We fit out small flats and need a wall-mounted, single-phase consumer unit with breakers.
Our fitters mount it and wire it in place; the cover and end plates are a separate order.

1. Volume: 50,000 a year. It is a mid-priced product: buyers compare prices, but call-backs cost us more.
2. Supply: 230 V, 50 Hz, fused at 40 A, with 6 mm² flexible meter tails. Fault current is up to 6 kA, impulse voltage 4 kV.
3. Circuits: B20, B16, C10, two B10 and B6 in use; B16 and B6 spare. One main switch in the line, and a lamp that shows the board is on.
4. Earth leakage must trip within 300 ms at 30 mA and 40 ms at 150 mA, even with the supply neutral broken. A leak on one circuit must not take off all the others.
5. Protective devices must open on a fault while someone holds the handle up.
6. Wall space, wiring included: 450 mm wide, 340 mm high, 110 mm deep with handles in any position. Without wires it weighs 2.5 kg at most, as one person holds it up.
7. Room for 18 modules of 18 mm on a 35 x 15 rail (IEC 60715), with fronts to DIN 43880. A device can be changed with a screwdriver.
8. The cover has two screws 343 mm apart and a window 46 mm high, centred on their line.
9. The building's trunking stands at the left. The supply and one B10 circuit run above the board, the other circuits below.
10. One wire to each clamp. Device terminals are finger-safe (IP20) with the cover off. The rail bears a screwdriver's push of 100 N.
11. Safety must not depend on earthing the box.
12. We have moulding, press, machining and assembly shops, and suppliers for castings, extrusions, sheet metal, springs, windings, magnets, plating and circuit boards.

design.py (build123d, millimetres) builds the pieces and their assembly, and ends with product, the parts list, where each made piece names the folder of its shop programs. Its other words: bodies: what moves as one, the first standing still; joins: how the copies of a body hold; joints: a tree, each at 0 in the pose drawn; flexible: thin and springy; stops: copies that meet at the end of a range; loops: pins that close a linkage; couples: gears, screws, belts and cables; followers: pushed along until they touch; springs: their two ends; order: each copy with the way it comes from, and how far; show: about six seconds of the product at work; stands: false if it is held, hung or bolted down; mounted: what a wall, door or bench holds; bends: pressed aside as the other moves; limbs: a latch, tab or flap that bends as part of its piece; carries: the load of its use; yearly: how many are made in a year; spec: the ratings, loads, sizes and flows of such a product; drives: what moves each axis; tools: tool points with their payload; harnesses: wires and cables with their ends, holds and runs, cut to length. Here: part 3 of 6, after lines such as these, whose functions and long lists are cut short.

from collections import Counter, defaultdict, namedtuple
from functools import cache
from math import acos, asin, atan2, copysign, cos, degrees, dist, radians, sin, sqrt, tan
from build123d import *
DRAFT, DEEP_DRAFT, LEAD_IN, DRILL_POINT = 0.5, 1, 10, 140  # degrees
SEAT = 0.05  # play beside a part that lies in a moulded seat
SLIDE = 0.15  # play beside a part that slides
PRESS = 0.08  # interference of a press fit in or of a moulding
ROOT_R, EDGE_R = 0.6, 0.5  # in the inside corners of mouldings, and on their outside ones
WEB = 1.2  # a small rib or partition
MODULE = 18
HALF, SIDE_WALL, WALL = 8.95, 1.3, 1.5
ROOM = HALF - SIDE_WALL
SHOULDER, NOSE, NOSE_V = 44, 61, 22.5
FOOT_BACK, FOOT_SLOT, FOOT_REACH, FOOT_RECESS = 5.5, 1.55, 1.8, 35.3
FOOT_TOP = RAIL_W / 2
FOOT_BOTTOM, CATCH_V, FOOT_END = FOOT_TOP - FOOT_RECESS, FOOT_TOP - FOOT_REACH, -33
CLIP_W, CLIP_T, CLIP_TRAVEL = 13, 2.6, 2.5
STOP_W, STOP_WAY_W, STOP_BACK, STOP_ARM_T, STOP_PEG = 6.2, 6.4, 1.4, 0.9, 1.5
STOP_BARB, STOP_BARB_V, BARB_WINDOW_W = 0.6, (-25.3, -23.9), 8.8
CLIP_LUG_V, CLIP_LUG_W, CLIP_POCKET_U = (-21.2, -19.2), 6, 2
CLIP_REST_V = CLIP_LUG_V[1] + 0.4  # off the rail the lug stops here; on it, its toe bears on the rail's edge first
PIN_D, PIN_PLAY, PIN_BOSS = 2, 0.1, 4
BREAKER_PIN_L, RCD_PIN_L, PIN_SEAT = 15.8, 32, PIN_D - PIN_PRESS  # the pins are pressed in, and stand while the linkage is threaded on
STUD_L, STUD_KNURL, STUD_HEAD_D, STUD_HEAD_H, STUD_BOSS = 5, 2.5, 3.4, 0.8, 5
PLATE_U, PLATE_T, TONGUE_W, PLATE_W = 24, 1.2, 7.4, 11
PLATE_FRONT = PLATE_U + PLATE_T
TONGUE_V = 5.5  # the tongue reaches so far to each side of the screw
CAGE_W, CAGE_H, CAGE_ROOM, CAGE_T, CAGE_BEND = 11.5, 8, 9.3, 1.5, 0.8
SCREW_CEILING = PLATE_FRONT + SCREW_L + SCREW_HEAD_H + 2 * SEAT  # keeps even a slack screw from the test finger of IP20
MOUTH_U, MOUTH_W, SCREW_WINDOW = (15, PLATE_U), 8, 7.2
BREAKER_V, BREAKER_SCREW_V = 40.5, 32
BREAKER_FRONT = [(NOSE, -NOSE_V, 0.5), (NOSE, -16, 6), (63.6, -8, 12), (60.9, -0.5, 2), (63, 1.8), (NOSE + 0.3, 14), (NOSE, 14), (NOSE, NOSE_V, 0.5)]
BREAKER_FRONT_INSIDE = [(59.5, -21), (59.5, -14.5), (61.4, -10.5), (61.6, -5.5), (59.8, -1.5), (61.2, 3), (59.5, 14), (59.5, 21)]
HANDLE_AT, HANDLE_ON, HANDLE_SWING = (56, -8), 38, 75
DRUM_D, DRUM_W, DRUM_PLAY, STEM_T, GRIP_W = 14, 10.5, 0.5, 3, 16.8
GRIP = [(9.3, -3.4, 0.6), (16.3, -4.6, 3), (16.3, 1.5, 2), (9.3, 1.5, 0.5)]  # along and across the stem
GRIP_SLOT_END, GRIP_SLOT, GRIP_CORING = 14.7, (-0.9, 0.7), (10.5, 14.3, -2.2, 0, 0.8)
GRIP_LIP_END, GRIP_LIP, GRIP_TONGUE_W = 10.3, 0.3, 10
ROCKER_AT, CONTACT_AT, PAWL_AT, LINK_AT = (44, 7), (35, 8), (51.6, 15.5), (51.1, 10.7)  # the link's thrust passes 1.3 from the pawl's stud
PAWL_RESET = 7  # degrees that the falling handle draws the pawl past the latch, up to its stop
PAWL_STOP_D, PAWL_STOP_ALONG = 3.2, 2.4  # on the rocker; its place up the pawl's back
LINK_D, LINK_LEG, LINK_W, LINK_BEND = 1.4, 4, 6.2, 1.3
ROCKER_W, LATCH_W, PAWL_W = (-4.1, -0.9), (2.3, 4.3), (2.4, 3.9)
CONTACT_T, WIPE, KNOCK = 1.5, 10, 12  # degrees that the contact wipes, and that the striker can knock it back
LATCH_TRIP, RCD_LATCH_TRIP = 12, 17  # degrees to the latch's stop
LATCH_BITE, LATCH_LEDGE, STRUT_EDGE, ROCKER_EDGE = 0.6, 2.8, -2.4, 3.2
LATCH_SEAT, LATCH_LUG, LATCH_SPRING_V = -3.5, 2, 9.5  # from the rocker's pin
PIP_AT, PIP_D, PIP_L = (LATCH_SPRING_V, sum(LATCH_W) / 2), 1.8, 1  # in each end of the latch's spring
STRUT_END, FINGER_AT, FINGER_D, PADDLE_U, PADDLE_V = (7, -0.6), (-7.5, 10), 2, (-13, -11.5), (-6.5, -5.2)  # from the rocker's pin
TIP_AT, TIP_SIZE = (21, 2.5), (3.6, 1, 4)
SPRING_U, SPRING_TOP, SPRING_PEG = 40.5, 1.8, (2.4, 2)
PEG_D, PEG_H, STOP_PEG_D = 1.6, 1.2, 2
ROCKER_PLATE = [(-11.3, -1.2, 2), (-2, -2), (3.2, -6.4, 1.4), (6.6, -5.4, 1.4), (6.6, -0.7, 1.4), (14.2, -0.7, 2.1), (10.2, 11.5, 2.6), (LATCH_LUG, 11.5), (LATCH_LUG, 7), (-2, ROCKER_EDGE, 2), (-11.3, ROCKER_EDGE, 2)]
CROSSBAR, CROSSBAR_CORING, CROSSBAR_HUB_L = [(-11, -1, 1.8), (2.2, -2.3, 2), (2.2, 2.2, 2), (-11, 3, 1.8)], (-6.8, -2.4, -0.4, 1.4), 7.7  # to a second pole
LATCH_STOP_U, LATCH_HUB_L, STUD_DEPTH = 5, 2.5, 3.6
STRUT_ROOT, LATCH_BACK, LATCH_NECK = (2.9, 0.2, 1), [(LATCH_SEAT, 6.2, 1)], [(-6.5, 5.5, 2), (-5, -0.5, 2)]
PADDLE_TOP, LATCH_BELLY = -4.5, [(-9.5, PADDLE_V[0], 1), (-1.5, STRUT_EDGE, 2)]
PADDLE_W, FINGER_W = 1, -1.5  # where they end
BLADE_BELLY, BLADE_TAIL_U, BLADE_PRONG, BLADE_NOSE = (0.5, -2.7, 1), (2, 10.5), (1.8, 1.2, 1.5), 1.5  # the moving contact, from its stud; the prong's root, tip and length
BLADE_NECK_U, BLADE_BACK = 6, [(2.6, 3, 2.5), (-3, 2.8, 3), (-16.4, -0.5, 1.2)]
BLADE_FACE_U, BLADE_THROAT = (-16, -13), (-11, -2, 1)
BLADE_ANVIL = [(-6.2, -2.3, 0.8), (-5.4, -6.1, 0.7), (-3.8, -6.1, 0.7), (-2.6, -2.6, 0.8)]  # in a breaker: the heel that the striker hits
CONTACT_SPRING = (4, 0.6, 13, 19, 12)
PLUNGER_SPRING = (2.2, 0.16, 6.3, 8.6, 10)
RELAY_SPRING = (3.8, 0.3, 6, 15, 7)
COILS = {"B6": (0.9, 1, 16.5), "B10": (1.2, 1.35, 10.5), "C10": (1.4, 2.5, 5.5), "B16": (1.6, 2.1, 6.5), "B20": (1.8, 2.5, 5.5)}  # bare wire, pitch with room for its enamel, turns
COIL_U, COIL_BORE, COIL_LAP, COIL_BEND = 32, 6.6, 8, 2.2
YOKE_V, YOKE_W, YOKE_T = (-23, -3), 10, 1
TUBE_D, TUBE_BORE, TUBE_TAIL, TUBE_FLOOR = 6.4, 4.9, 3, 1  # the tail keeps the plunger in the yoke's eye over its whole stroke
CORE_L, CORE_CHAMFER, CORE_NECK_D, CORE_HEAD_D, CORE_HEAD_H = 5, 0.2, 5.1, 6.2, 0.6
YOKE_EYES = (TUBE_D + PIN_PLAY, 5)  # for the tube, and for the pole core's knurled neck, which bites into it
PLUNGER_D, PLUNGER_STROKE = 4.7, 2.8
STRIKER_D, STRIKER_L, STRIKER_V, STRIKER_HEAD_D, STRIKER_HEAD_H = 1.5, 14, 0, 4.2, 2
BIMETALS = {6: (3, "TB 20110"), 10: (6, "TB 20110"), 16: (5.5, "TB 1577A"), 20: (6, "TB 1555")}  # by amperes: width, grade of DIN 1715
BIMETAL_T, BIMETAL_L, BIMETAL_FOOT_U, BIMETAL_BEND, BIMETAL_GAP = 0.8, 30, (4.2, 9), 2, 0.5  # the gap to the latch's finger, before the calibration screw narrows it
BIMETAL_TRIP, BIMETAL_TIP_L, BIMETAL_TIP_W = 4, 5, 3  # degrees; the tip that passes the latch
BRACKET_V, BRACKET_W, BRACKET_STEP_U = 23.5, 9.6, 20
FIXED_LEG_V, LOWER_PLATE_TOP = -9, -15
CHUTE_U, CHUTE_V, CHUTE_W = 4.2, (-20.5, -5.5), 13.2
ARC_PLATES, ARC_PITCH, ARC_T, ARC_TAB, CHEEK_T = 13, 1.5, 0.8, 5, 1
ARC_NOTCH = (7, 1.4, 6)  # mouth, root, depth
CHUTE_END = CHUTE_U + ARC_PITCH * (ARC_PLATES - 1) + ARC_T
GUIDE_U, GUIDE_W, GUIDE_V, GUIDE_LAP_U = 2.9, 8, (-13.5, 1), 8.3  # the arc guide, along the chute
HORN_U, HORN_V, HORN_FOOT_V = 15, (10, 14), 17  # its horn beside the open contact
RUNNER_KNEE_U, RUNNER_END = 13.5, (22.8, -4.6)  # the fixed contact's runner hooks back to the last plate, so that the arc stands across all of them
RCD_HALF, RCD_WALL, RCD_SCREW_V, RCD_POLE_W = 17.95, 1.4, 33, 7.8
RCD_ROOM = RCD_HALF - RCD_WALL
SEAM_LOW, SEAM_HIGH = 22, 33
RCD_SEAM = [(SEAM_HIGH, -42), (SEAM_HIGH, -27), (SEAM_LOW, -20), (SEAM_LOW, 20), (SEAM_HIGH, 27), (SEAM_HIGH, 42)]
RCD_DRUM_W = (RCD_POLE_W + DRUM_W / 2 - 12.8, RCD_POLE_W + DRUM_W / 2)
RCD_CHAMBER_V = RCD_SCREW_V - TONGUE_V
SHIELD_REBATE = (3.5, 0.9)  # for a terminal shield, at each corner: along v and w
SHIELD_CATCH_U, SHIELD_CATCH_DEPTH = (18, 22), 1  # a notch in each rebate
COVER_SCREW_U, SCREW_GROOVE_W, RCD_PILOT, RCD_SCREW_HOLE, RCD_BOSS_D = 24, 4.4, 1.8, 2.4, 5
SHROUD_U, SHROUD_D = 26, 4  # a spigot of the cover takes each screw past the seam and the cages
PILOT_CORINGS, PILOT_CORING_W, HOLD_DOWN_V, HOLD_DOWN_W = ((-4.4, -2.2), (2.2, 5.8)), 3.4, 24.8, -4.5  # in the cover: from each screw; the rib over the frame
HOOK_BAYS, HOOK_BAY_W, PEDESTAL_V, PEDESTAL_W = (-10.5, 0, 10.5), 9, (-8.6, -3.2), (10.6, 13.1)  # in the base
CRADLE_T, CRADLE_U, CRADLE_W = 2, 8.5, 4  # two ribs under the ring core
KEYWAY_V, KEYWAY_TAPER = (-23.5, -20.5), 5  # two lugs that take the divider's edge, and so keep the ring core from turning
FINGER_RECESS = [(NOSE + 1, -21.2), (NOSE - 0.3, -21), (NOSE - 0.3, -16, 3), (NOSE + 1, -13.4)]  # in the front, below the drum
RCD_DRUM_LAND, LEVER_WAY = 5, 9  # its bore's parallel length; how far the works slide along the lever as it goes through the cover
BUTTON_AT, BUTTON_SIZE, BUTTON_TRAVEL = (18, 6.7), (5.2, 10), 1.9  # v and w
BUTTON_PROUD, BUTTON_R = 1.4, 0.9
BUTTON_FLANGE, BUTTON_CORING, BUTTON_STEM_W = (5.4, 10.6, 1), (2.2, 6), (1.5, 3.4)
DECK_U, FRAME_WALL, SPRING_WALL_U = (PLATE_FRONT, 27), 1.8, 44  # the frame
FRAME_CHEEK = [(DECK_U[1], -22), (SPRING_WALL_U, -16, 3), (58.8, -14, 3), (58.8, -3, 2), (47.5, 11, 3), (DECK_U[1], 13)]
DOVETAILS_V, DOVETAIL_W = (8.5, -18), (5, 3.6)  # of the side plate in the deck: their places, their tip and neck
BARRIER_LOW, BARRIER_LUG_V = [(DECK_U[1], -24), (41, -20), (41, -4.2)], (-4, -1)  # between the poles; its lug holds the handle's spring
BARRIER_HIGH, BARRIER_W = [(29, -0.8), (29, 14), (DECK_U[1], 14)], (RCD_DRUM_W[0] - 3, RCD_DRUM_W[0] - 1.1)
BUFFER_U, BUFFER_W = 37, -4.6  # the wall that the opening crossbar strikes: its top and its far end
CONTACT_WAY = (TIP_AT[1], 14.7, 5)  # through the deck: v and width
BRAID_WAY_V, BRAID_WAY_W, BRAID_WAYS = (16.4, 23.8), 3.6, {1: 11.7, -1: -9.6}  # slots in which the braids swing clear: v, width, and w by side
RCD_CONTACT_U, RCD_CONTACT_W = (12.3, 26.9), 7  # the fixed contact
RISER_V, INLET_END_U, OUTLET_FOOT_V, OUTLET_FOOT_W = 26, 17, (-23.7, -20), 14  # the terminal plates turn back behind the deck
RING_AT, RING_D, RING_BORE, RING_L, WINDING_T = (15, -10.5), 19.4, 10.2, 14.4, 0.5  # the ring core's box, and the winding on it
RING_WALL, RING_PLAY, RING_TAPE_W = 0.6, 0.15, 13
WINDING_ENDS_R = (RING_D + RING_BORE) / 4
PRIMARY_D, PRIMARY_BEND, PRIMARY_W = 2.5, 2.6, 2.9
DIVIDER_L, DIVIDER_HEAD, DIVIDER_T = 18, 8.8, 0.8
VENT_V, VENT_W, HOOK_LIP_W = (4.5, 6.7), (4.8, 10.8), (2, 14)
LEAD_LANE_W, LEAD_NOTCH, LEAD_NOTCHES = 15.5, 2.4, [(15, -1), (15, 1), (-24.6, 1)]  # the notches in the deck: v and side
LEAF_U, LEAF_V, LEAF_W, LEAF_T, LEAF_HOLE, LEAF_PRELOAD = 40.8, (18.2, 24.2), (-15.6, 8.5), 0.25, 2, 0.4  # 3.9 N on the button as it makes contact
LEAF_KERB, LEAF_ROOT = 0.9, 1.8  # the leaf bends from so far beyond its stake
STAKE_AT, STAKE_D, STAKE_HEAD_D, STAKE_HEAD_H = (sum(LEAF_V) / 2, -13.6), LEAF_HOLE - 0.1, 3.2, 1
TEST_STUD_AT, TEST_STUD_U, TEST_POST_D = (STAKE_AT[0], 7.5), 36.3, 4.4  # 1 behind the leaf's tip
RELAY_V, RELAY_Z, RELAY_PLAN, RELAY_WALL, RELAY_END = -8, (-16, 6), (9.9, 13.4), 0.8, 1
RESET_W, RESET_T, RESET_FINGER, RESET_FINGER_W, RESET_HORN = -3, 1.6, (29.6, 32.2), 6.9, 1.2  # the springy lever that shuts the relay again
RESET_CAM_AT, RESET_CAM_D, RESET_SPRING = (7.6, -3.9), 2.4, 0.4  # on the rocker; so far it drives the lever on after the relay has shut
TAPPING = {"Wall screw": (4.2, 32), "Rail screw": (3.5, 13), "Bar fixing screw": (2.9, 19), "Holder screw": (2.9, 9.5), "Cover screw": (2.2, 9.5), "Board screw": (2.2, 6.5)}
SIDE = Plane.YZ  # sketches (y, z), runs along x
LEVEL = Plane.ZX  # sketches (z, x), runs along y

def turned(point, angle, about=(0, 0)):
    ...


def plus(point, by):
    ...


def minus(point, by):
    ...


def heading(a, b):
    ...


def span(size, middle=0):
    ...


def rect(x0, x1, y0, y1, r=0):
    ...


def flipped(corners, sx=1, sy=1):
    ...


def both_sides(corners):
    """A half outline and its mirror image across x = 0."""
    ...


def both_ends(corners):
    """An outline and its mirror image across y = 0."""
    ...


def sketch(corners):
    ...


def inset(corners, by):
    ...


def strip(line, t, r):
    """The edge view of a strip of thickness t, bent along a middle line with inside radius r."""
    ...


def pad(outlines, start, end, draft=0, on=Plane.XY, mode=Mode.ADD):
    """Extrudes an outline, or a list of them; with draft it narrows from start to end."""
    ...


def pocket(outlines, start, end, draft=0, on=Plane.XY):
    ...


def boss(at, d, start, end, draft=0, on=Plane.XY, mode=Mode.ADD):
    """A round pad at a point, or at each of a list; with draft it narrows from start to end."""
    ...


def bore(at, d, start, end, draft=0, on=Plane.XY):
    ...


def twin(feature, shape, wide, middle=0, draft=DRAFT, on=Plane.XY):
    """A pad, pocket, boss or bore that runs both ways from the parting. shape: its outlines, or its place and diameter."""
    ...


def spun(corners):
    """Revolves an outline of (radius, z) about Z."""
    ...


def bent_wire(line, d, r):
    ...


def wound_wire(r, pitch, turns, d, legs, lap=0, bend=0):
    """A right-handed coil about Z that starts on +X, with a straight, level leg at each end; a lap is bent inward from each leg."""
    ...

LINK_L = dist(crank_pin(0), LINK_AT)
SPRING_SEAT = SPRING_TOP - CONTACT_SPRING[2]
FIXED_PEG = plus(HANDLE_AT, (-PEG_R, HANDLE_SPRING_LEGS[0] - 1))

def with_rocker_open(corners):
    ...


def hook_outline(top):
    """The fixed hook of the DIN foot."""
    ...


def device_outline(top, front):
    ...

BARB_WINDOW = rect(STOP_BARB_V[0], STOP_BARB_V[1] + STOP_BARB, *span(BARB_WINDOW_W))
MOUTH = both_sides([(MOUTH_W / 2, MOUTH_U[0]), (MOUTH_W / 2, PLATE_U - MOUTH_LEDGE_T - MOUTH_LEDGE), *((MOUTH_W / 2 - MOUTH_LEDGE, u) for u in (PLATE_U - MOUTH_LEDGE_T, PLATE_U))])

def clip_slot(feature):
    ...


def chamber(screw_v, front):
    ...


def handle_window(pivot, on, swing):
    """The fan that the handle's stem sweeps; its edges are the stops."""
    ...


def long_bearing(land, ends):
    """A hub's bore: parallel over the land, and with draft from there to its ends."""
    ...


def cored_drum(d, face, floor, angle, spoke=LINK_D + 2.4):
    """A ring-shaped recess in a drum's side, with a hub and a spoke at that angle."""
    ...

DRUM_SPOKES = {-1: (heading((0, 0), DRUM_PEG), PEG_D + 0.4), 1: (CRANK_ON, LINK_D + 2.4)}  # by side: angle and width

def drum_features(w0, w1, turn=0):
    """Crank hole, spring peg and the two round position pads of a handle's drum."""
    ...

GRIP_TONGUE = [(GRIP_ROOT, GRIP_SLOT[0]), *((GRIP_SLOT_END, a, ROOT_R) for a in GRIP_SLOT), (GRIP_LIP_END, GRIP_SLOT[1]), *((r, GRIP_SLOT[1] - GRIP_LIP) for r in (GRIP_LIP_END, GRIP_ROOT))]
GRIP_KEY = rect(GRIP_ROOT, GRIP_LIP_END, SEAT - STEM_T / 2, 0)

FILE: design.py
def make_breaker_grip():
    """The lip of its thin wall snaps behind the tongue's barb, and the key at the tongue's root holds it sideways."""
    with BuildPart() as grip:
        twin(pad, GRIP, GRIP_W)
        twin(pocket, GRIP_TONGUE, GRIP_W, draft=-DRAFT)
        pocket(GRIP_KEY, *span(GRIP_TONGUE_W + 2 * SEAT))
    return grip.part


def make_link():
    with BuildPart() as link:
        bent_wire([(0, 0, -LINK_LEG), (0, 0, 0), (LINK_L, 0, 0), (LINK_L, 0, -LINK_LEG)], LINK_D, LINK_BEND)
    return link.part


PIP_WAY = rect(LATCH_LUG - 2 * PIP_L, LATCH_LUG + SEAT, *span(PIP_D + 2 * SLIDE, LATCH_SPRING_V))  # up the rocker's lug to its pip


def pawl_stop():
    """From the pawl's stud: the post that its back meets once it is reset."""
    heel, back = PAWL_OUTLINE[1:3]
    return turned(plus(turned((PAWL_STOP_ALONG, -PAWL_STOP_D / 2), heading(heel, back)), heel), PAWL_RESET)


def rocker_body(back, latch_trip):
    """Carries the contact and the pawl; its hub stops the contact's tail and its peg stops the latch.
    Its post stops the pawl, so that the handle pulls on a welded contact and stays in the middle third of its swing."""
    contact, pawl = minus(CONTACT_AT, ROCKER_AT), minus(PAWL_AT, ROCKER_AT)
    peg = turned((LATCH_STOP_U, STRUT_EDGE - STOP_PEG_D / 2), -latch_trip)
    pad(ROCKER_PLATE, ROCKER_W[1], ROCKER_W[0], DRAFT)
    boss((0, 0), PIN_BOSS, ROCKER_W[1], LATCH_W[0] - PIN_PLAY)
    boss(pawl, STUD_BOSS, ROCKER_W[1], PAWL_W[0] - PIN_PLAY, DRAFT)
    boss(plus(pawl, pawl_stop()), PAWL_STOP_D + SEAT, ROCKER_W[1], PAWL_W[1], DRAFT)
    boss(peg, STOP_PEG_D + SEAT, ROCKER_W[1], LATCH_W[1], DRAFT)
    pad(rect(LATCH_LUG, LATCH_LUG + WALL, *span(2 * WALL, LATCH_SPRING_V)), ROCKER_W[1], LATCH_W[1] + 2 * SLIDE, DRAFT)
    pocket(PIP_WAY, PIP_AT[1], ROCKER_W[0], -DRAFT)
    boss(PIP_AT, PIP_D, LATCH_LUG + SLIDE, LATCH_LUG - PIP_L, LEAD_IN, on=SIDE)
    bore(pawl, PIN_SEAT, ROCKER_W[0], PAWL_W[0])
    if back < ROCKER_W[0]:
        pad(CROSSBAR, ROCKER_W[0], back, DRAFT)
        pocket(rect(*CROSSBAR_CORING, EDGE_R), back, ROCKER_W[0] - 2, DRAFT)
        boss((0, 0), PIN_BOSS, back, back - CROSSBAR_HUB_L, DRAFT)
        bore(contact, PIN_SEAT, back, back + STUD_DEPTH)
    bore(contact, PIN_SEAT, ROCKER_W[1], ROCKER_W[1] - STUD_DEPTH)


def make_rocker():
    with BuildPart() as rocker:
        rocker_body(ROCKER_W[0], LATCH_TRIP)
        bore((0, 0), PIN_D + PIN_PLAY, ROCKER_W[0], LATCH_W[0])
    return rocker.part


def latch_body():
    """A strut that holds the pawl, with a ledge that rests on the pawl's toe, and a paddle over the plunger. Its long hub keeps the strut in the pawl's plane."""
    (end, ledge), (finger_u, finger_v), rim = STRUT_END, FINGER_AT, FINGER_D / 2 + 2 * SLIDE
    strut = [(end + LATCH_LEDGE, STRUT_EDGE), (end + LATCH_LEDGE, ledge - SLIDE), STRUT_END, (end, ledge + LATCH_BITE), STRUT_ROOT]
    arm = [(LATCH_SEAT, finger_v + rim), (finger_u - rim, finger_v + rim, WEB), (finger_u - rim, finger_v - rim, WEB)]
    paddle = [(PADDLE_U[1], PADDLE_TOP, 1), (PADDLE_U[0], PADDLE_TOP), (PADDLE_U[0], PADDLE_V[0])]
    pad(strut + LATCH_BACK + arm + LATCH_NECK + paddle + LATCH_BELLY, *LATCH_W)
    pad(rect(*PADDLE_U, *PADDLE_V), LATCH_W[0], PADDLE_W, DRAFT)
    boss(PIP_AT, PIP_D, LATCH_SEAT, LATCH_SEAT + PIP_L, LEAD_IN, on=SIDE)
    boss((0, 0), PIN_BOSS, LATCH_W[1], LATCH_W[1] + LATCH_HUB_L, DRAFT)
    bore((0, 0), PIN_D + PIN_PLAY, LATCH_W[0], LATCH_W[1] + LATCH_HUB_L)


def make_latch():
    """Its finger lies over the bimetal."""
    with BuildPart() as latch:
        latch_body()
        boss(FINGER_AT, FINGER_D, LATCH_W[0], FINGER_W, DRAFT)
    return latch.part

PAWL_TOE = minus(plus(ROCKER_AT, STRUT_END), PAWL_AT)
PAWL_OUTLINE = [PAWL_TOE, (0.6, PAWL_TOE[1], 0.4), (2.6, -4, 3), (2.6, 2.6, 2.4), (-2.6, 2.6, 2.4), (-2.9, -6.2, 1.6), (PAWL_TOE[0], -7.6)]
PAWL_HOLES = [((0, 0), PIN_D + PIN_PLAY), (minus(LINK_AT, PAWL_AT), LINK_D + PIN_PLAY)]
PAWL_T = PAWL_W[1] - PAWL_W[0]


def make_pawl():
    with BuildPart() as pawl:
        pad(PAWL_OUTLINE, 0, PAWL_T)
        for at, d in PAWL_HOLES:
            bore(at, d, 0, PAWL_T)
    return pawl.part


STUD_OUTLINE = [(0, -STUD_L), (PIN_D / 2 - 0.2, -STUD_L), (PIN_D / 2, 0.4 - STUD_L), (PIN_D / 2, 0), (STUD_HEAD_D / 2, 0), (STUD_HEAD_D / 2, STUD_HEAD_H, 0.3), (0, STUD_HEAD_H)]


def make_stud():
    """Heat-set like an insert, never driven cold: the plastic melts into the knurl on its end, and keeps no hoop strain. Its bosses are over twice as wide as its shank."""
    with BuildPart() as stud:
        spun(STUD_OUTLINE)
    return stud.part


def contact_blade(anvil=()):
    """The spring bears between the two pivots, so it both presses the tip and opens the rocker."""
    u, v = minus((SPRING_U, SPRING_TOP), CONTACT_AT)
    (root, tip, length), face = BLADE_PRONG, TIP_AT[1] + TIP_SIZE[1] - CONTACT_AT[1]
    prong = [plus(corner, (u, v)) for corner in both_sides([(-root / 2, 0), (-tip / 2, -length, tip / 3)])]
    hub = turned(minus(ROCKER_AT, CONTACT_AT), -WIPE)[1] - PIN_BOSS / 2
    tail = [(BLADE_TAIL_U[0], v, 0.8), *prong, (BLADE_TAIL_U[1], v, 0.8), (BLADE_TAIL_U[1], hub, 0.6), (BLADE_NECK_U, hub, 1)]
    return [*((at, face, BLADE_NOSE) for at in BLADE_FACE_U), BLADE_THROAT, *anvil, BLADE_BELLY, *tail, *BLADE_BACK]


def moving_contact(anvil=()):
    with BuildPart() as contact:
        pad(contact_blade(anvil), *span(CONTACT_T))
        bore((0, 0), PIN_D + PIN_PLAY, *span(CONTACT_T))
    return contact.part


def make_moving_contact():
    return moving_contact(BLADE_ANVIL)


def make_rcd_moving_contact():
    return moving_contact()


PLATE_MIDDLE, TIP_SEAT_V = PLATE_U + PLATE_T / 2, TIP_AT[1] - PLATE_T / 2
FIXED_LINE = [(PLATE_MIDDLE, FIXED_LEG_V), (PLATE_MIDDLE, TIP_SEAT_V), (RUNNER_KNEE_U, TIP_SEAT_V), RUNNER_END]


def make_fixed_contact():
    with BuildPart() as contact:
        pad(strip(FIXED_LINE, PLATE_T, PLATE_T), *span(PLATE_W))
    return contact.part


def make_contact_tip():
    with BuildPart() as tip:
        pad(rect(*span(TIP_SIZE[0]), *span(TIP_SIZE[2]), 0.4), 0, TIP_SIZE[1])
    return tip.part


BRACKET_LINE = [(PLATE_MIDDLE, BREAKER_SCREW_V + TONGUE_V), (PLATE_MIDDLE, BRACKET_V), (GUIDE_U + ARC_T / 2, BRACKET_V)]
BRACKET_FACES = span(PLATE_T, BRACKET_V)


def make_bimetal_bracket():
    """The upper terminal's tongue, and a wider leg that carries the bimetal. The calibration screw bends the leg's end down over a rib of the case,
    which tilts the bimetal towards the latch: 0.3 at the finger for a quarter of a turn."""
    with BuildPart() as bracket:
        pad(strip(BRACKET_LINE, PLATE_T, PLATE_T), *span(TONGUE_W))
        pad(rect(BRACKET_LINE[-1][0], BRACKET_STEP_U, *BRACKET_FACES), *span(BRACKET_W))
    return bracket.part


BIMETAL_KNEE, FINGER = (BIMETAL_FOOT_U[1], BRACKET_V - (PLATE_T + BIMETAL_T) / 2), plus(ROCKER_AT, FINGER_AT)
BIMETAL_SLOPE = heading(BIMETAL_KNEE, FINGER) - degrees(asin((BIMETAL_GAP + (FINGER_D + BIMETAL_T) / 2) / dist(BIMETAL_KNEE, FINGER)))


def on_bimetal(along):
    return plus(BIMETAL_KNEE, turned((along, 0), BIMETAL_SLOPE))


BIMETAL_LINE = [(BIMETAL_FOOT_U[0], BIMETAL_KNEE[1]), BIMETAL_KNEE, on_bimetal(BIMETAL_L)]
GUIDE_LAP_V = BIMETAL_KNEE[1] - (BIMETAL_T + ARC_T) / 2
GUIDE_LINE = [*((GUIDE_U, v) for v in GUIDE_V), *((HORN_U, v) for v in HORN_V), (GUIDE_U, HORN_FOOT_V), (GUIDE_U, GUIDE_LAP_V), (GUIDE_LAP_U, GUIDE_LAP_V)]


def bimetal(amps):
    """The current heats it from its foot to the braid, and it bends towards the latch's finger."""
    shoulder = on_bimetal(BIMETAL_L - BIMETAL_TIP_L)
    with BuildPart() as blade:
        pad(strip([*BIMETAL_LINE[:2], shoulder], BIMETAL_T, BIMETAL_BEND), *span(BIMETALS[amps][0]))
        pad(strip([shoulder, BIMETAL_LINE[-1]], BIMETAL_T, BIMETAL_BEND), *span(BIMETAL_TIP_W))
    return blade.part


def make_bimetal_6a():
    return bimetal(6)


def make_bimetal_10a():
    return bimetal(10)


def make_bimetal_16a():
    return bimetal(16)


def make_bimetal_20a():
    return bimetal(20)


def make_arc_guide():
    with BuildPart() as guide:
        pad(strip(GUIDE_LINE, ARC_T, ARC_T), *span(GUIDE_W))
    return guide.part


def coil_winding(rating):
    """Radius, pitch, turns, wire and legs; the legs reach down to the plates that the laps are brazed on."""
    wire, pitch, turns = COILS[rating]
    leg = COIL_U - PLATE_FRONT - wire / 2
    return (COIL_BORE + wire) / 2, pitch, turns, wire, (leg, leg)


def release_coil(rating):
    with BuildPart() as coil:
        wound_wire(*coil_winding(rating), COIL_LAP, COIL_BEND)
    return coil.part


def make_coil_b6():
    return release_coil("B6")


def make_coil_b10():
    return release_coil("B10")


def make_coil_c10():
    return release_coil("C10")


def make_coil_b16():
    return release_coil("B16")


def make_coil_b20():
    return release_coil("B20")


YOKE_L = YOKE_V[1] - YOKE_V[0]
YOKE_LINE = [(-YOKE_W / 2, YOKE_T / 2), (ROOM - YOKE_T / 2, YOKE_T / 2), (ROOM - YOKE_T / 2, YOKE_L - YOKE_T / 2), (-YOKE_W / 2, YOKE_L - YOKE_T / 2)]


def make_yoke():
    """The solenoid's pieces stand on z = 0, on the plunger's axis."""
    with BuildPart() as yoke:
        pad(strip(YOKE_LINE, YOKE_T, YOKE_T), *span(YOKE_W), on=SIDE)
        for d, face in zip(YOKE_EYES, (0, YOKE_L)):
            bore((0, 0), d, face, YOKE_L / 2)
    return yoke.part


TUBE_TOP, POLE_FACE, PLUNGER_FOOT = YOKE_L - YOKE_T, YOKE_L - CORE_L, TUBE_FLOOR - TUBE_TAIL


def make_coil_tube():
    with BuildPart() as tube:
        boss((0, 0), TUBE_D, -TUBE_TAIL, TUBE_TOP)
        chamfer(tube.edges().filter_by(GeomType.CIRCLE), 0.2)
        bore((0, 0), TUBE_BORE, TUBE_TOP, PLUNGER_FOOT)
    return tube.part


CORE_D, CORE_BORE, CORE_GRIP, CORE_TOP = TUBE_BORE - SEAT, STRIKER_D + 0.2, CORE_L - YOKE_T, CORE_L + CORE_HEAD_H
CORE_CUP_D, CORE_CUP_L = PLUNGER_SPRING[0] + 0.2, PLUNGER_SPRING[2] - PLUNGER_STROKE
CORE_OUTSIDE = [(CORE_D / 2 - CORE_CHAMFER, 0), (CORE_D / 2, CORE_CHAMFER), (CORE_D / 2, CORE_GRIP), (CORE_NECK_D / 2, CORE_GRIP + CORE_CHAMFER),
                (CORE_NECK_D / 2, CORE_L), (CORE_HEAD_D / 2, CORE_L), (CORE_HEAD_D / 2, CORE_TOP)]


def make_pole_core():
    """Its knurled neck holds in the yoke's leg, and its head lies between the leg and a rib of the case. Its plain shank slips into the tube, and is cupped for the plunger's spring."""
    with BuildPart() as core:
        spun([(0, 0), *CORE_OUTSIDE, (0, CORE_TOP)])
        bore((0, 0), CORE_BORE, 0, CORE_TOP)
        bore((0, 0), CORE_CUP_D, 0, CORE_CUP_L)
    return core.part


PLUNGER_L = POLE_FACE - PLUNGER_STROKE - PLUNGER_FOOT
STRIKER_SEAT, STRIKER_HOLE = STRIKER_V - STRIKER_L - YOKE_V[0] - PLUNGER_FOOT, STRIKER_D - PRESS
PLUNGER_OUTLINE = [(0, 0), (PLUNGER_D / 2, 0, 0.3), (PLUNGER_D / 2, PLUNGER_L, 0.2), (STRIKER_HOLE / 2, PLUNGER_L), (STRIKER_HOLE / 2, STRIKER_SEAT), (0, STRIKER_SEAT)]


def make_plunger():
    with BuildPart() as plunger:
        spun(PLUNGER_OUTLINE)
    return plunger.part


def make_striker():
    """Of plastic, so that it neither shunts the air gap nor joins the solenoid to the contact. Its head meets the latch's paddle first, then the contact's heel."""
    r, head, neck = STRIKER_D / 2, STRIKER_HEAD_D / 2, STRIKER_L - STRIKER_HEAD_H
    with BuildPart() as striker:
        spun([(0, 0), (r - SLIDE, 0), (r, r), (r, neck - SLIDE), (r + SLIDE, neck), (head, neck), (head, STRIKER_L), (0, STRIKER_L)])
    return striker.part


def arc_plate_outline():
    """A tab for each cheek, and a notch that draws the arc in."""
    high = CHUTE_V[1] - CHUTE_V[0]
    edge, tab, (mouth, root, deep), r = CHUTE_W / 2, span(ARC_TAB, high / 2), ARC_NOTCH, EDGE_R
    return both_sides([(edge, 0, r), (edge, tab[0]), *((edge + CHEEK_T, y, ARC_T / 2) for y in tab), (edge, tab[1]), (edge, high, r), (mouth / 2, high, r), (root / 2, high - deep, r)])


def make_arc_plate():
    with BuildPart() as plate:
        pad(arc_plate_outline(), 0, ARC_T)
    return plate.part


def make_chute_cheek():
    """Slotted for the plates' tabs; its back is z = 0."""
    high = CHUTE_V[1] - CHUTE_V[0]
    with BuildPart() as cheek:
        pad(rect(*span(CHUTE_END - CHUTE_U + 1.2), *span(high)), 0, CHEEK_T)
        with GridLocations(ARC_PITCH, 1, ARC_PLATES, 1):
            Box(ARC_T - 0.02, ARC_TAB - 0.06, CHEEK_T, align=(Align.CENTER, Align.CENTER, Align.MIN), mode=Mode.SUBTRACT)
    return cheek.part


# ================================================================ Residual current device

RCD_PLAN = rect(*span(2 * BREAKER_V), *span(2 * RCD_HALF))
RCD_WINDOW_W = (RCD_DRUM_W[0] - SLIDE, RCD_DRUM_W[1] + SLIDE)
RCD_TERMINALS = [(v, w) for v in span(2 * RCD_SCREW_V) for w in span(MODULE)]


def narrowed(front):
    """A nose whose top and bottom have draft towards its front."""
    return [plus(front[0], (0, 0.2)), *front[1:-1], plus(front[-1], (0, -0.2))]


def beyond_seam(u):
    return RCD_SEAM + [(u, RCD_SEAM[-1][1]), (u, RCD_SEAM[0][1])]


def fin(outline, w0, w1, root):
    """A wall along u whose two faces have draft from its root."""
    wall = extrude(Plane.XY.offset(w0) * sketch(outline), amount=w1 - w0, dir=(0, 0, 1), mode=Mode.PRIVATE).solid()
    add(wall.draft(wall.faces().filter_by(Axis.Z), SIDE.offset(root), DRAFT))


def rcd_shell(seam, far):
    """Gives the housing its draft from seam towards far, and hollows its chamber."""
    with BuildPart(mode=Mode.PRIVATE) as room:
        pad([chamber(RCD_SCREW_V, narrowed(BREAKER_FRONT_INSIDE)), rect(WALL, SEAM_LOW, *span(2 * RCD_CHAMBER_V))], *span(2 * RCD_HALF))
        pad(rect(*span(2 * RCD_CHAMBER_V), *span(2 * RCD_ROOM), 0.6), seam, far, DRAFT, SIDE, Mode.INTERSECT)
    pad(RCD_PLAN, seam, far, DRAFT, SIDE, Mode.INTERSECT)
    add(room.part, mode=Mode.SUBTRACT)
    corners = [rect(s * (BREAKER_V - SHIELD_REBATE[0]), s * (BREAKER_V + 1), t * (RCD_HALF - SHIELD_REBATE[1]), t * (RCD_HALF + 1)) for s in (1, -1) for t in (1, -1)]
    pocket(corners, seam, far, -DRAFT, on=SIDE)  # rebates for a terminal shield
    pocket(beyond_seam(2 * seam - far), *span(2 * RCD_HALF + 2))


def rcd_mouths(feature, s):
    """One end's ways for two wires, between them the groove in which the cover's screw goes in, and in the corners the notches for a terminal shield."""
    notch = rect(RCD_HALF - SHIELD_REBATE[1] - SHIELD_CATCH_DEPTH, RCD_HALF + 1, *SHIELD_CATCH_U)
    feature([notch, flipped(notch, sx=-1)], s * (BREAKER_V + 1), s * (BREAKER_V - SHIELD_REBATE[0]), DRAFT, on=LEVEL)
    feature([[plus(corner, (w, 0)) for corner in MOUTH] for w in span(MODULE)], s * (BREAKER_V + 1), s * (RCD_SCREW_V + CAGE_H / 2 - 0.5), DRAFT, on=LEVEL)
    feature(rect(*span(SCREW_GROOVE_W), -0.5 if s > 0 else WALL, COVER_SCREW_U + 0.1), s * (BREAKER_V + 1), s * (RCD_SCREW_V - CAGE_H / 2), DRAFT, on=LEVEL)


HOOK_WINDOWS = [rect(CATCH_V - 0.3, FOOT_TOP, s * (HOOK_LIP_W[0] - 0.2), s * (HOOK_LIP_W[1] + 0.2)) for s in (1, -1)]


def make_rcd_base():
    (inner, outer), riser = HOOK_LIP_W, RISER_V - PLATE_T / 2 + 2 * SEAT
    with BuildPart() as base:
        pad(inset(RCD_PLAN, -1), 0, SEAM_HIGH, on=SIDE)
        pad([(1, BREAKER_V - 1), *hook_outline(BREAKER_V - 1), (1, FOOT_TOP)], *span(2 * RCD_HALF))
        pad(rect(FOOT_END, FOOT_BOTTOM, *span(2 * RCD_HALF)), 0, -FOOT_BACK, DRAFT, on=SIDE)
        rcd_shell(SEAM_HIGH, -FOOT_BACK - 1)
        pocket([rect(*span(CAGE_H + 0.5, v), *span(CAGE_W + 0.5, w)) for v, w in RCD_TERMINALS], SEAM_HIGH, WALL, DRAFT, on=SIDE)
        pad(rect(WALL - BREAKER_V, CLIP_REST_V + WALL, *span(BARB_WINDOW_W + 2 * WALL), 0.5), WALL, CLIP_POCKET_U + WALL, 1, on=SIDE)  # over the clip's spring
        # the hook is ribbed, and has two lips, each behind a window
        pocket([rect(FOOT_TOP + 2, BREAKER_V, *span(HOOK_BAY_W, w), EDGE_R) for w in HOOK_BAYS], -FOOT_BACK, 0, DRAFT, on=SIDE)
        pocket([rect(CATCH_V - 1, FOOT_TOP, *w) for w in ((-RCD_HALF, -outer), (-inner, inner), (outer, RCD_HALF))], -FOOT_BACK, 0, on=SIDE)
        pocket(HOOK_WINDOWS, 0, WALL, on=SIDE)
        for s in (1, -1):
            rcd_mouths(pocket, s)
            pocket([rect(s * (RCD_CHAMBER_V - 1), s * (RCD_SCREW_V + TONGUE_V + SLIDE), *span(TONGUE_W + 2 * SLIDE, w)) for w in span(MODULE)], SEAM_HIGH, PLATE_U - SEAT, DRAFT, on=SIDE)
            # two pedestals for the deck, of which the upper stops an inlet plate; socket and hole for a cover screw, vents for the arc's gas, coring of the heel
            pad([rect(*PEDESTAL_V, *(s * w for w in PEDESTAL_W)), rect(riser - WALL, riser, s * PEDESTAL_W[0], s * (RCD_ROOM + 0.3))], WALL, DECK_U[0], DRAFT, on=SIDE)
            bore((s * RCD_SCREW_V, 0), SHROUD_D + PIN_PLAY, SEAM_HIGH, SHROUD_U, DRAFT, on=SIDE)
            bore((s * RCD_SCREW_V, 0), RCD_SCREW_HOLE, 0, SHOULDER, on=SIDE)
            pocket([rect(*span(1, v), *(s * w for w in VENT_W), 0.4) for v in VENT_V], WALL, 0, 2, on=SIDE)
            pocket(rect(FOOT_END + WALL, FOOT_BOTTOM - WALL, s * (CLIP_W / 2 + 2), s * (RCD_ROOM - 0.5), 0.5), -FOOT_BACK, 0, DRAFT, on=SIDE)
        pad(both_ends(rect(*span(RING_L + 2 * (WINDING_T + WALL), RING_AT[1]), *span(CRADLE_T, CRADLE_W))), WALL, CRADLE_U, DRAFT, on=SIDE)  # cradle for the ring core
        bore((0, RING_AT[0]), RING_D + 2 * WINDING_T, *span(RING_L + 2 * (WINDING_T + SEAT), RING_AT[1]), on=LEVEL)
        pad(both_ends(rect(*KEYWAY_V, DIVIDER_T / 2, DIVIDER_T / 2 + CRADLE_T)), CLIP_POCKET_U + WALL / 2, CRADLE_U, KEYWAY_TAPER, on=SIDE)
        clip_slot(pocket)
        pocket(rect(-BREAKER_V - 1, FOOT_BOTTOM + 1, *span(BARB_WINDOW_W)), -FOOT_BACK, -FOOT_SLOT - 0.5, on=SIDE)
        for u, v in ((CLIP_POCKET_U, CLIP_REST_V), (0, FOOT_BOTTOM + 1)):
            pocket(rect(-BREAKER_V - 1, v, *span(STOP_WAY_W)), -FOOT_SLOT, u, DRAFT, on=SIDE)
        pocket(BARB_WINDOW, -FOOT_SLOT, CLIP_POCKET_U, DRAFT, on=SIDE)
    return base.part


def oval(grow=0):
    with BuildSketch(mode=Mode.PRIVATE) as face:
        with Locations(BUTTON_AT):
            Ellipse(BUTTON_SIZE[0] / 2 + grow, BUTTON_SIZE[1] / 2 + grow)
    return face.sketch


def make_rcd_cover():
    ceiling = SHOULDER - WALL
    terminal_room = rect(RCD_SCREW_V - CAGE_H / 2 - 0.3, BREAKER_V - WALL - 0.2, (MODULE - CAGE_W) / 2 - 0.3, RCD_ROOM - 0.8, 0.5)
    with BuildPart() as cover:
        pad(device_outline(BREAKER_V + 0.2, narrowed(BREAKER_FRONT)), *span(2 * RCD_HALF + 2))
        rcd_shell(SEAM_LOW, NOSE + 5)
        pocket([flipped(terminal_room, s, t) for s in (1, -1) for t in (1, -1)], SEAM_HIGH, SCREW_CEILING, DRAFT, on=SIDE)
        bore(RCD_TERMINALS, SCREW_WINDOW, SCREW_CEILING, SHOULDER, on=SIDE)
        bore(HANDLE_AT, DRUM_D + DRUM_PLAY, *RCD_WINDOW_W)
        pocket(handle_window(HANDLE_AT, HANDLE_ON, HANDLE_SWING), *RCD_WINDOW_W)
        pocket(FINGER_RECESS, *RCD_WINDOW_W)
        extrude(SIDE.offset(NOSE - 2) * oval(SLIDE), amount=3, mode=Mode.SUBTRACT)
        for s in (1, -1):  # spigot and pilot for a cover screw between two corings, and a rib that holds the frame down
            boss((s * RCD_SCREW_V, 0), SHROUD_D, SEAM_HIGH, SHROUD_U, DRAFT, on=SIDE)
            bore((s * RCD_SCREW_V, 0), RCD_PILOT, SHROUD_U, SHROUD_U + TAPPING["Cover screw"][1], DRAFT, on=SIDE)
            pocket([rect(s * (RCD_SCREW_V + a), s * (RCD_SCREW_V + b), *span(PILOT_CORING_W), EDGE_R) for a, b in PILOT_CORINGS], SEAM_HIGH, ceiling, DRAFT, on=SIDE)
            pad(rect(s * HOLD_DOWN_V, s * (RCD_CHAMBER_V + 0.5), *span(WALL, HOLD_DOWN_W)), ceiling, DECK_U[1], DRAFT, on=SIDE)
            pocket(rect(s * (RCD_CHAMBER_V - SLIDE), s * RCD_SCREW_V, *span(2 * WALL, HOLD_DOWN_W)), DECK_U[1], SEAM_HIGH, DRAFT, on=SIDE)
    return cover.part


FRAME_EDGE = RCD_ROOM - SLIDE
CHEEK_W = FRAME_EDGE - FRAME_WALL
RELAY_SIDE, RELAY_ENDS = RCD_POLE_W - RELAY_PLAN[1] / 2 - SEAT, (RELAY_V + RELAY_Z[0] - SEAT, RELAY_V + RELAY_Z[1] + SEAT)
DECK_WINDOWS = [(rect(SPRING_SEAT - 2, SPRING_SEAT + 0.5, RELAY_SIDE, CHEEK_W), COIL_U + RELAY_PLAN[0] / 2),  # under the bridge over the relay, and under each spring's peg
                *((rect(SPRING_SEAT - 0.2, SPRING_SEAT + SPRING_PEG[1] + 0.1, *span(SPRING_PEG[0] + 0.2, w)), SPRING_U) for w in span(2 * RCD_POLE_W))]
SPRING_WINDOW = rect(*span(CONTACT_SPRING[0] + 1, SPRING_U), SPRING_SEAT, SPRING_TOP + 0.5, 0.4)
DOVETAILS = [[(DECK_U[k], v + s * DOVETAIL_W[k] / 2) for k, s in ((1, 1), (0, 1), (0, -1), (1, -1))] for v in DOVETAILS_V]
CONTACT_SLOTS = [rect(*span(PLATE_T + SEAT, TIP_SEAT_V), *span(RCD_CONTACT_W + 2 * SEAT, w)) for w in span(2 * RCD_POLE_W)]


def cheek_holes(cut, drill):
    """The window that a contact spring goes in by, and the seats of both pins."""
    reach = span(2 * FRAME_WALL + EDGE_R, -FRAME_EDGE)
    cut(SPRING_WINDOW, *reach)
    drill([HANDLE_AT, ROCKER_AT], PIN_SEAT, *reach)


def dovetail_slots(feature):
    feature([inset(tail, -SEAT / 2) for tail in DOVETAILS], CHEEK_W, FRAME_EDGE)

def make_rcd_frame(staked=True):
    """A deck over the ring core, with a cheek for the pins and a barrier between the poles. The linkage is threaded on from the open side."""
    edge, top, lug, leaf = FRAME_EDGE, DECK_U[1], FIXED_PEG[0] + PEG_D / 2, LEAF_U + LEAF_T
    seat, stem = SPRING_SEAT + (SPRING_U - top) * tan(radians(DRAFT)), BUTTON_AT[0] - BUTTON_SIZE[0] / 2
    buffer = sketch(with_rocker_open(CROSSBAR)).bounding_box().max.Y - SEAT
    with BuildPart() as frame:
        pad(rect(*span(2 * (RCD_CHAMBER_V - SLIDE)), -edge, edge, EDGE_R), *DECK_U, on=SIDE)
        fin(BARRIER_LOW + [(lug, v) for v in BARRIER_LUG_V] + BARRIER_HIGH, *BARRIER_W, top)
        pad(rect(seat - FRAME_WALL, seat, 1 - edge, CHEEK_W), top, SPRING_WALL_U, DRAFT, on=SIDE)
        fin(FRAME_CHEEK, -edge, -CHEEK_W, top)
        cheek_holes(pocket, bore)
        dovetail_slots(pocket)
        pocket([rect(*span(LEAD_NOTCH, v), *span(LEAD_NOTCH + 1, s * edge)) for v, s in LEAD_NOTCHES] + CONTACT_SLOTS, *DECK_U, on=SIDE)
        pocket(both_ends(rect(*CONTACT_WAY[:2], *span(CONTACT_WAY[2], RCD_POLE_W))), *DECK_U, on=SIDE)
        pocket([rect(*BRAID_WAY_V, *span(BRAID_WAY_W, w), WEB) for w in BRAID_WAYS.values()], *DECK_U, on=SIDE)
        # way that the relay slides into
        pad(rect(RELAY_ENDS[0] - WEB, RELAY_ENDS[1] + WEB, BARRIER_W[1] - EDGE_R, CHEEK_W - WALL), top, top + WEB, on=SIDE)
        pocket(rect(*RELAY_ENDS, RELAY_SIDE, edge), top, top + WEB, on=SIDE)
        for window, ceiling in DECK_WINDOWS:
            pocket(window, ceiling, DECK_U[0], -DRAFT, on=SIDE)
        boss([(w, SPRING_U) for w in span(2 * RCD_POLE_W)], SPRING_PEG[0], SPRING_SEAT - 0.5, SPRING_SEAT + SPRING_PEG[1], 5, on=LEVEL)
        # buffer for the crossbar, with a slotted post that guides and stops the test button's stem
        pad(rect(buffer, stem, BUFFER_W, BUTTON_STEM_W[1]), top, BUFFER_U, DRAFT, on=SIDE)
        pad(rect(stem - WALL, LEAF_V[0] - EDGE_R, BUTTON_STEM_W[0] - WALL, BUTTON_STEM_W[1] + WALL), top, SPRING_WALL_U, DRAFT, on=SIDE)
        pocket(rect(stem, LEAF_V[0], *BUTTON_STEM_W), leaf - LEAF_PRELOAD - BUTTON_TRAVEL, SPRING_WALL_U, -DRAFT, on=SIDE)
        # posts that lift the test contact clear of the supply side: one for the stud, and a grooved one with a hot-staked peg for the leaf
        boss(TEST_STUD_AT, TEST_POST_D, top, TEST_STUD_U, DRAFT, on=SIDE)
        bore(TEST_STUD_AT, PIN_SEAT, TEST_STUD_U, TEST_STUD_U - STUD_L - WALL, on=SIDE)
        pad(rect(LEAF_V[0] - LEAF_KERB, LEAF_V[1] + LEAF_KERB, LEAF_W[0], STAKE_AT[1] + LEAF_ROOT), leaf + LEAF_T, top, -DRAFT, on=SIDE)
        pocket(rect(LEAF_V[0] - SEAT, LEAF_V[1] + SEAT, -edge, 0), leaf + LEAF_T, LEAF_U, on=SIDE)
        boss(STAKE_AT, STAKE_D, LEAF_U, leaf, on=SIDE)
        head = STAKE_HEAD_D if staked else STAKE_D
        boss(STAKE_AT, head, leaf, leaf + STAKE_HEAD_H * (STAKE_HEAD_D / head) ** 2, on=SIDE)
    return frame.part


def make_rcd_side_plate():
    """The frame's second cheek. It shuts relay and linkage in, and its ledge backs the wall that the contact springs stand on."""
    ledge = SPRING_SEAT - FRAME_WALL + SLIDE
    with BuildPart() as plate:
        fin(FRAME_CHEEK + [corner for tail in DOVETAILS for corner in tail], CHEEK_W, FRAME_EDGE, DECK_U[1])
        pad(rect(COIL_U + RELAY_PLAN[0] / 2 + SLIDE, SPRING_WALL_U, ledge - FRAME_WALL, ledge), CHEEK_W + EDGE_R, CHEEK_W - 2 * WEB, DRAFT)
        bore([HANDLE_AT, ROCKER_AT], PIN_SEAT, CHEEK_W, FRAME_EDGE)
    return plate.part


CROSSBAR_END = -2 * RCD_POLE_W - ROCKER_W[1]
RCD_ROCKER_HUB = (CROSSBAR_END - CROSSBAR_HUB_L, LATCH_W[0] - PIN_PLAY)


def make_rcd_rocker(drilled=True):
    """A cam on its crossbar works the reset lever, but only once the contacts have parted. Its bore is drilled: without draft it loads the pin near its seats."""
    with BuildPart() as rocker:
        rocker_body(CROSSBAR_END, RCD_LATCH_TRIP)
        cam = rect(0, dist((0, 0), RESET_CAM_AT) + RESET_CAM_D / 2, *span(RESET_CAM_D), RESET_CAM_D / 2)
        pad([turned(corner, heading((0, 0), RESET_CAM_AT)) for corner in cam], ROCKER_W[1], RESET_W - RESET_T - EDGE_R - RCD_POLE_W, DRAFT)
        if drilled:
            bore((0, 0), PIN_D + PIN_PLAY, *RCD_ROCKER_HUB)
    return rocker.part


def make_rcd_latch():
    with BuildPart() as latch:
        latch_body()
    return latch.part


RCD_DRUM_MIDDLE, RCD_DRUM_WIDE = sum(RCD_DRUM_W) / 2, RCD_DRUM_W[1] - RCD_DRUM_W[0]


def make_rcd_lever():
    """Drum, stem and grip in one; the stem points along x."""
    hub = (RESET_W + PIN_PLAY, CHEEK_W - SEAT)
    with BuildPart() as lever:
        twin(boss, ((0, 0), DRUM_D), RCD_DRUM_WIDE, RCD_DRUM_MIDDLE)
        twin(pad, GRIP, RCD_DRUM_WIDE, RCD_DRUM_MIDDLE)
        twin(pad, rect(0, GRIP_CORING[0], *span(STEM_T)), RCD_DRUM_WIDE, RCD_DRUM_MIDDLE)
        for (s, (angle, spoke)), face, end in zip(DRUM_SPOKES.items(), RCD_DRUM_W, hub):
            cored_drum(DRUM_D, face, RCD_DRUM_MIDDLE + s * WALL / 2, angle - HANDLE_ON, spoke)
            pocket(rect(*GRIP_CORING), face, RCD_DRUM_MIDDLE + s * WALL / 2, DRAFT)
            boss((0, 0), PIN_BOSS + 0.2, face, end, DRAFT)
        drum_features(*RCD_DRUM_W, -HANDLE_ON)
        long_bearing(span(RCD_DRUM_LAND, RCD_DRUM_MIDDLE), hub)
    return lever.part


def make_test_button():
    v, w = BUTTON_AT
    leaf, flange = LEAF_U + LEAF_T - LEAF_PRELOAD, NOSE - WALL
    neck = flange - BUTTON_FLANGE[2]
    with BuildPart() as button:
        extrude(SIDE.offset(flange) * oval(), amount=WALL + BUTTON_PROUD)
        fillet(button.faces().sort_by(Axis.X)[-1].edges(), BUTTON_R)
        pad(rect(*span(BUTTON_FLANGE[0], v), *span(BUTTON_FLANGE[1], w), EDGE_R), neck, flange, on=SIDE)
        pad(rect(*span(BUTTON_SIZE[0], v), *BUTTON_STEM_W, EDGE_R), neck, leaf, DRAFT, on=SIDE)  # stem
        pocket(rect(*span(BUTTON_CORING[0], v), *span(BUTTON_CORING[1], w), 1), neck, NOSE, DEEP_DRAFT, on=SIDE)
    return button.part


LEAF_OUTLINE = rect(*span(LEAF_V[1] - LEAF_V[0]), LEAF_W[0] - STAKE_AT[1], LEAF_W[1] - STAKE_AT[1], 0.5)


def make_test_leaf():
    with BuildPart() as leaf:
        pad(LEAF_OUTLINE, 0, LEAF_T)
        bore((0, 0), LEAF_HOLE, 0, LEAF_T)
    return leaf.part


def make_ring_core():
    """Tape of 80 % nickel, E11-200 to IEC 60404-8-6. Annealed after winding, it has a permeability of 200,000 or more, which any strain would spoil."""
    with BuildPart() as core:
        spun(rect(RING_BORE / 2 + RING_WALL + RING_PLAY, RING_D / 2 - RING_WALL - RING_PLAY, *span(RING_TAPE_W)))
    return core.part


def make_core_cup():
    """Two of them, rim to rim, bear the winding's pull; the ring core lies free between them in silicone grease. The rim is z = 0."""
    inner, outer, floor = RING_BORE / 2, RING_D / 2, RING_L / 2
    lean = floor * tan(radians(DRAFT))
    with BuildPart() as cup:
        spun([(inner, 0), (outer, 0), (outer - lean, floor, EDGE_R), (inner + lean, floor, EDGE_R)])
        room = [(inner + RING_WALL, 0), (outer - RING_WALL, 0), (outer - RING_WALL - lean, floor - RING_WALL), (inner + RING_WALL + lean, floor - RING_WALL)]
        revolve(Plane.XZ * sketch(room), Axis.Z, mode=Mode.SUBTRACT)
    return cup.part


def make_sensing_winding():
    section = rect(RING_BORE / 2, RING_D / 2, *span(RING_L))
    with BuildPart() as winding:
        spun([(*c[:2], WINDING_T) for c in inset(section, -WINDING_T)])
        revolve(Plane.XZ * sketch(inset(rect(RING_BORE / 2, RING_D / 2, *span(RING_L + 2 * PIN_PLAY)), -0.02)), Axis.Z, mode=Mode.SUBTRACT)  # the turns arch over the box's ends
        bore((-WINDING_ENDS_R, 0), 1, 0, RING_L)  # the ends come out here
    return winding.part


PRIMARY_LINE = [(0, OUTLET_FOOT_V[0], PRIMARY_W), *((0, TIP_AT[1] - PLATE_T - PRIMARY_D / 2, w) for w in (PRIMARY_W, RCD_POLE_W + RCD_CONTACT_W / 2))]
RCD_CONTACT_OUTLINE = rect(*RCD_CONTACT_U, *span(RCD_CONTACT_W), EDGE_R)
INLET_LINE = [(PLATE_MIDDLE, RCD_SCREW_V + TONGUE_V), (PLATE_MIDDLE, RISER_V), (INLET_END_U, RISER_V)]
OUTLET_FOOT_U = RING_AT[0] + (PRIMARY_D + PLATE_T) / 2
OUTLET_LINE = [*flipped(INLET_LINE[:2], sy=-1), (OUTLET_FOOT_U, -RISER_V), (OUTLET_FOOT_U, OUTLET_FOOT_V[1])]


def make_primary():
    """One pole's pass through the ring core: an L of enamelled wire. Its bare ends lie flat on the outlet plate and under the fixed contact."""
    with BuildPart() as primary:
        bent_wire(PRIMARY_LINE, PRIMARY_D, PRIMARY_BEND)
    return primary.part


def make_rcd_fixed_contact():
    """Shuts its arc cell from below; its ends stand in slots of the deck and of the cell's floor."""
    with BuildPart() as contact:
        pad(RCD_CONTACT_OUTLINE, 0, PLATE_T)
    return contact.part


def make_rcd_inlet_plate():
    """A terminal's tongue with a leg for the braid."""
    with BuildPart() as plate:
        pad(strip(INLET_LINE, PLATE_T, PLATE_T), *span(TONGUE_W))
    return plate.part


def make_rcd_outlet_plate():
    """A terminal's tongue, cranked back to a wide foot for the primary of either pole."""
    with BuildPart() as plate:
        pad(strip(OUTLET_LINE, PLATE_T, PLATE_T), *span(TONGUE_W))
        pad(rect(*span(PLATE_T, OUTLET_FOOT_U), *OUTLET_FOOT_V), *span(OUTLET_FOOT_W))
    return plate.part


DIVIDER_OUTLINE = both_sides([(RING_D / 2, -DIVIDER_HEAD, 1), (RING_D / 2, 0), (RING_BORE / 2 - WINDING_T - SEAT, 0), (RING_BORE / 2 - WINDING_T - SEAT, DIVIDER_L, 1.5)])


def make_core_divider():
    """Parts line from neutral, from the outlet plates through the core's eye to the arc chamber; its shoulders lie on the winding."""
    with BuildPart() as divider:
        pad(DIVIDER_OUTLINE, 0, DIVIDER_T)
    return divider.part


POLE_FOOT, BOBBIN_TOP = RELAY_Z[0] + RELAY_END, -RELAY_SPRING[2]
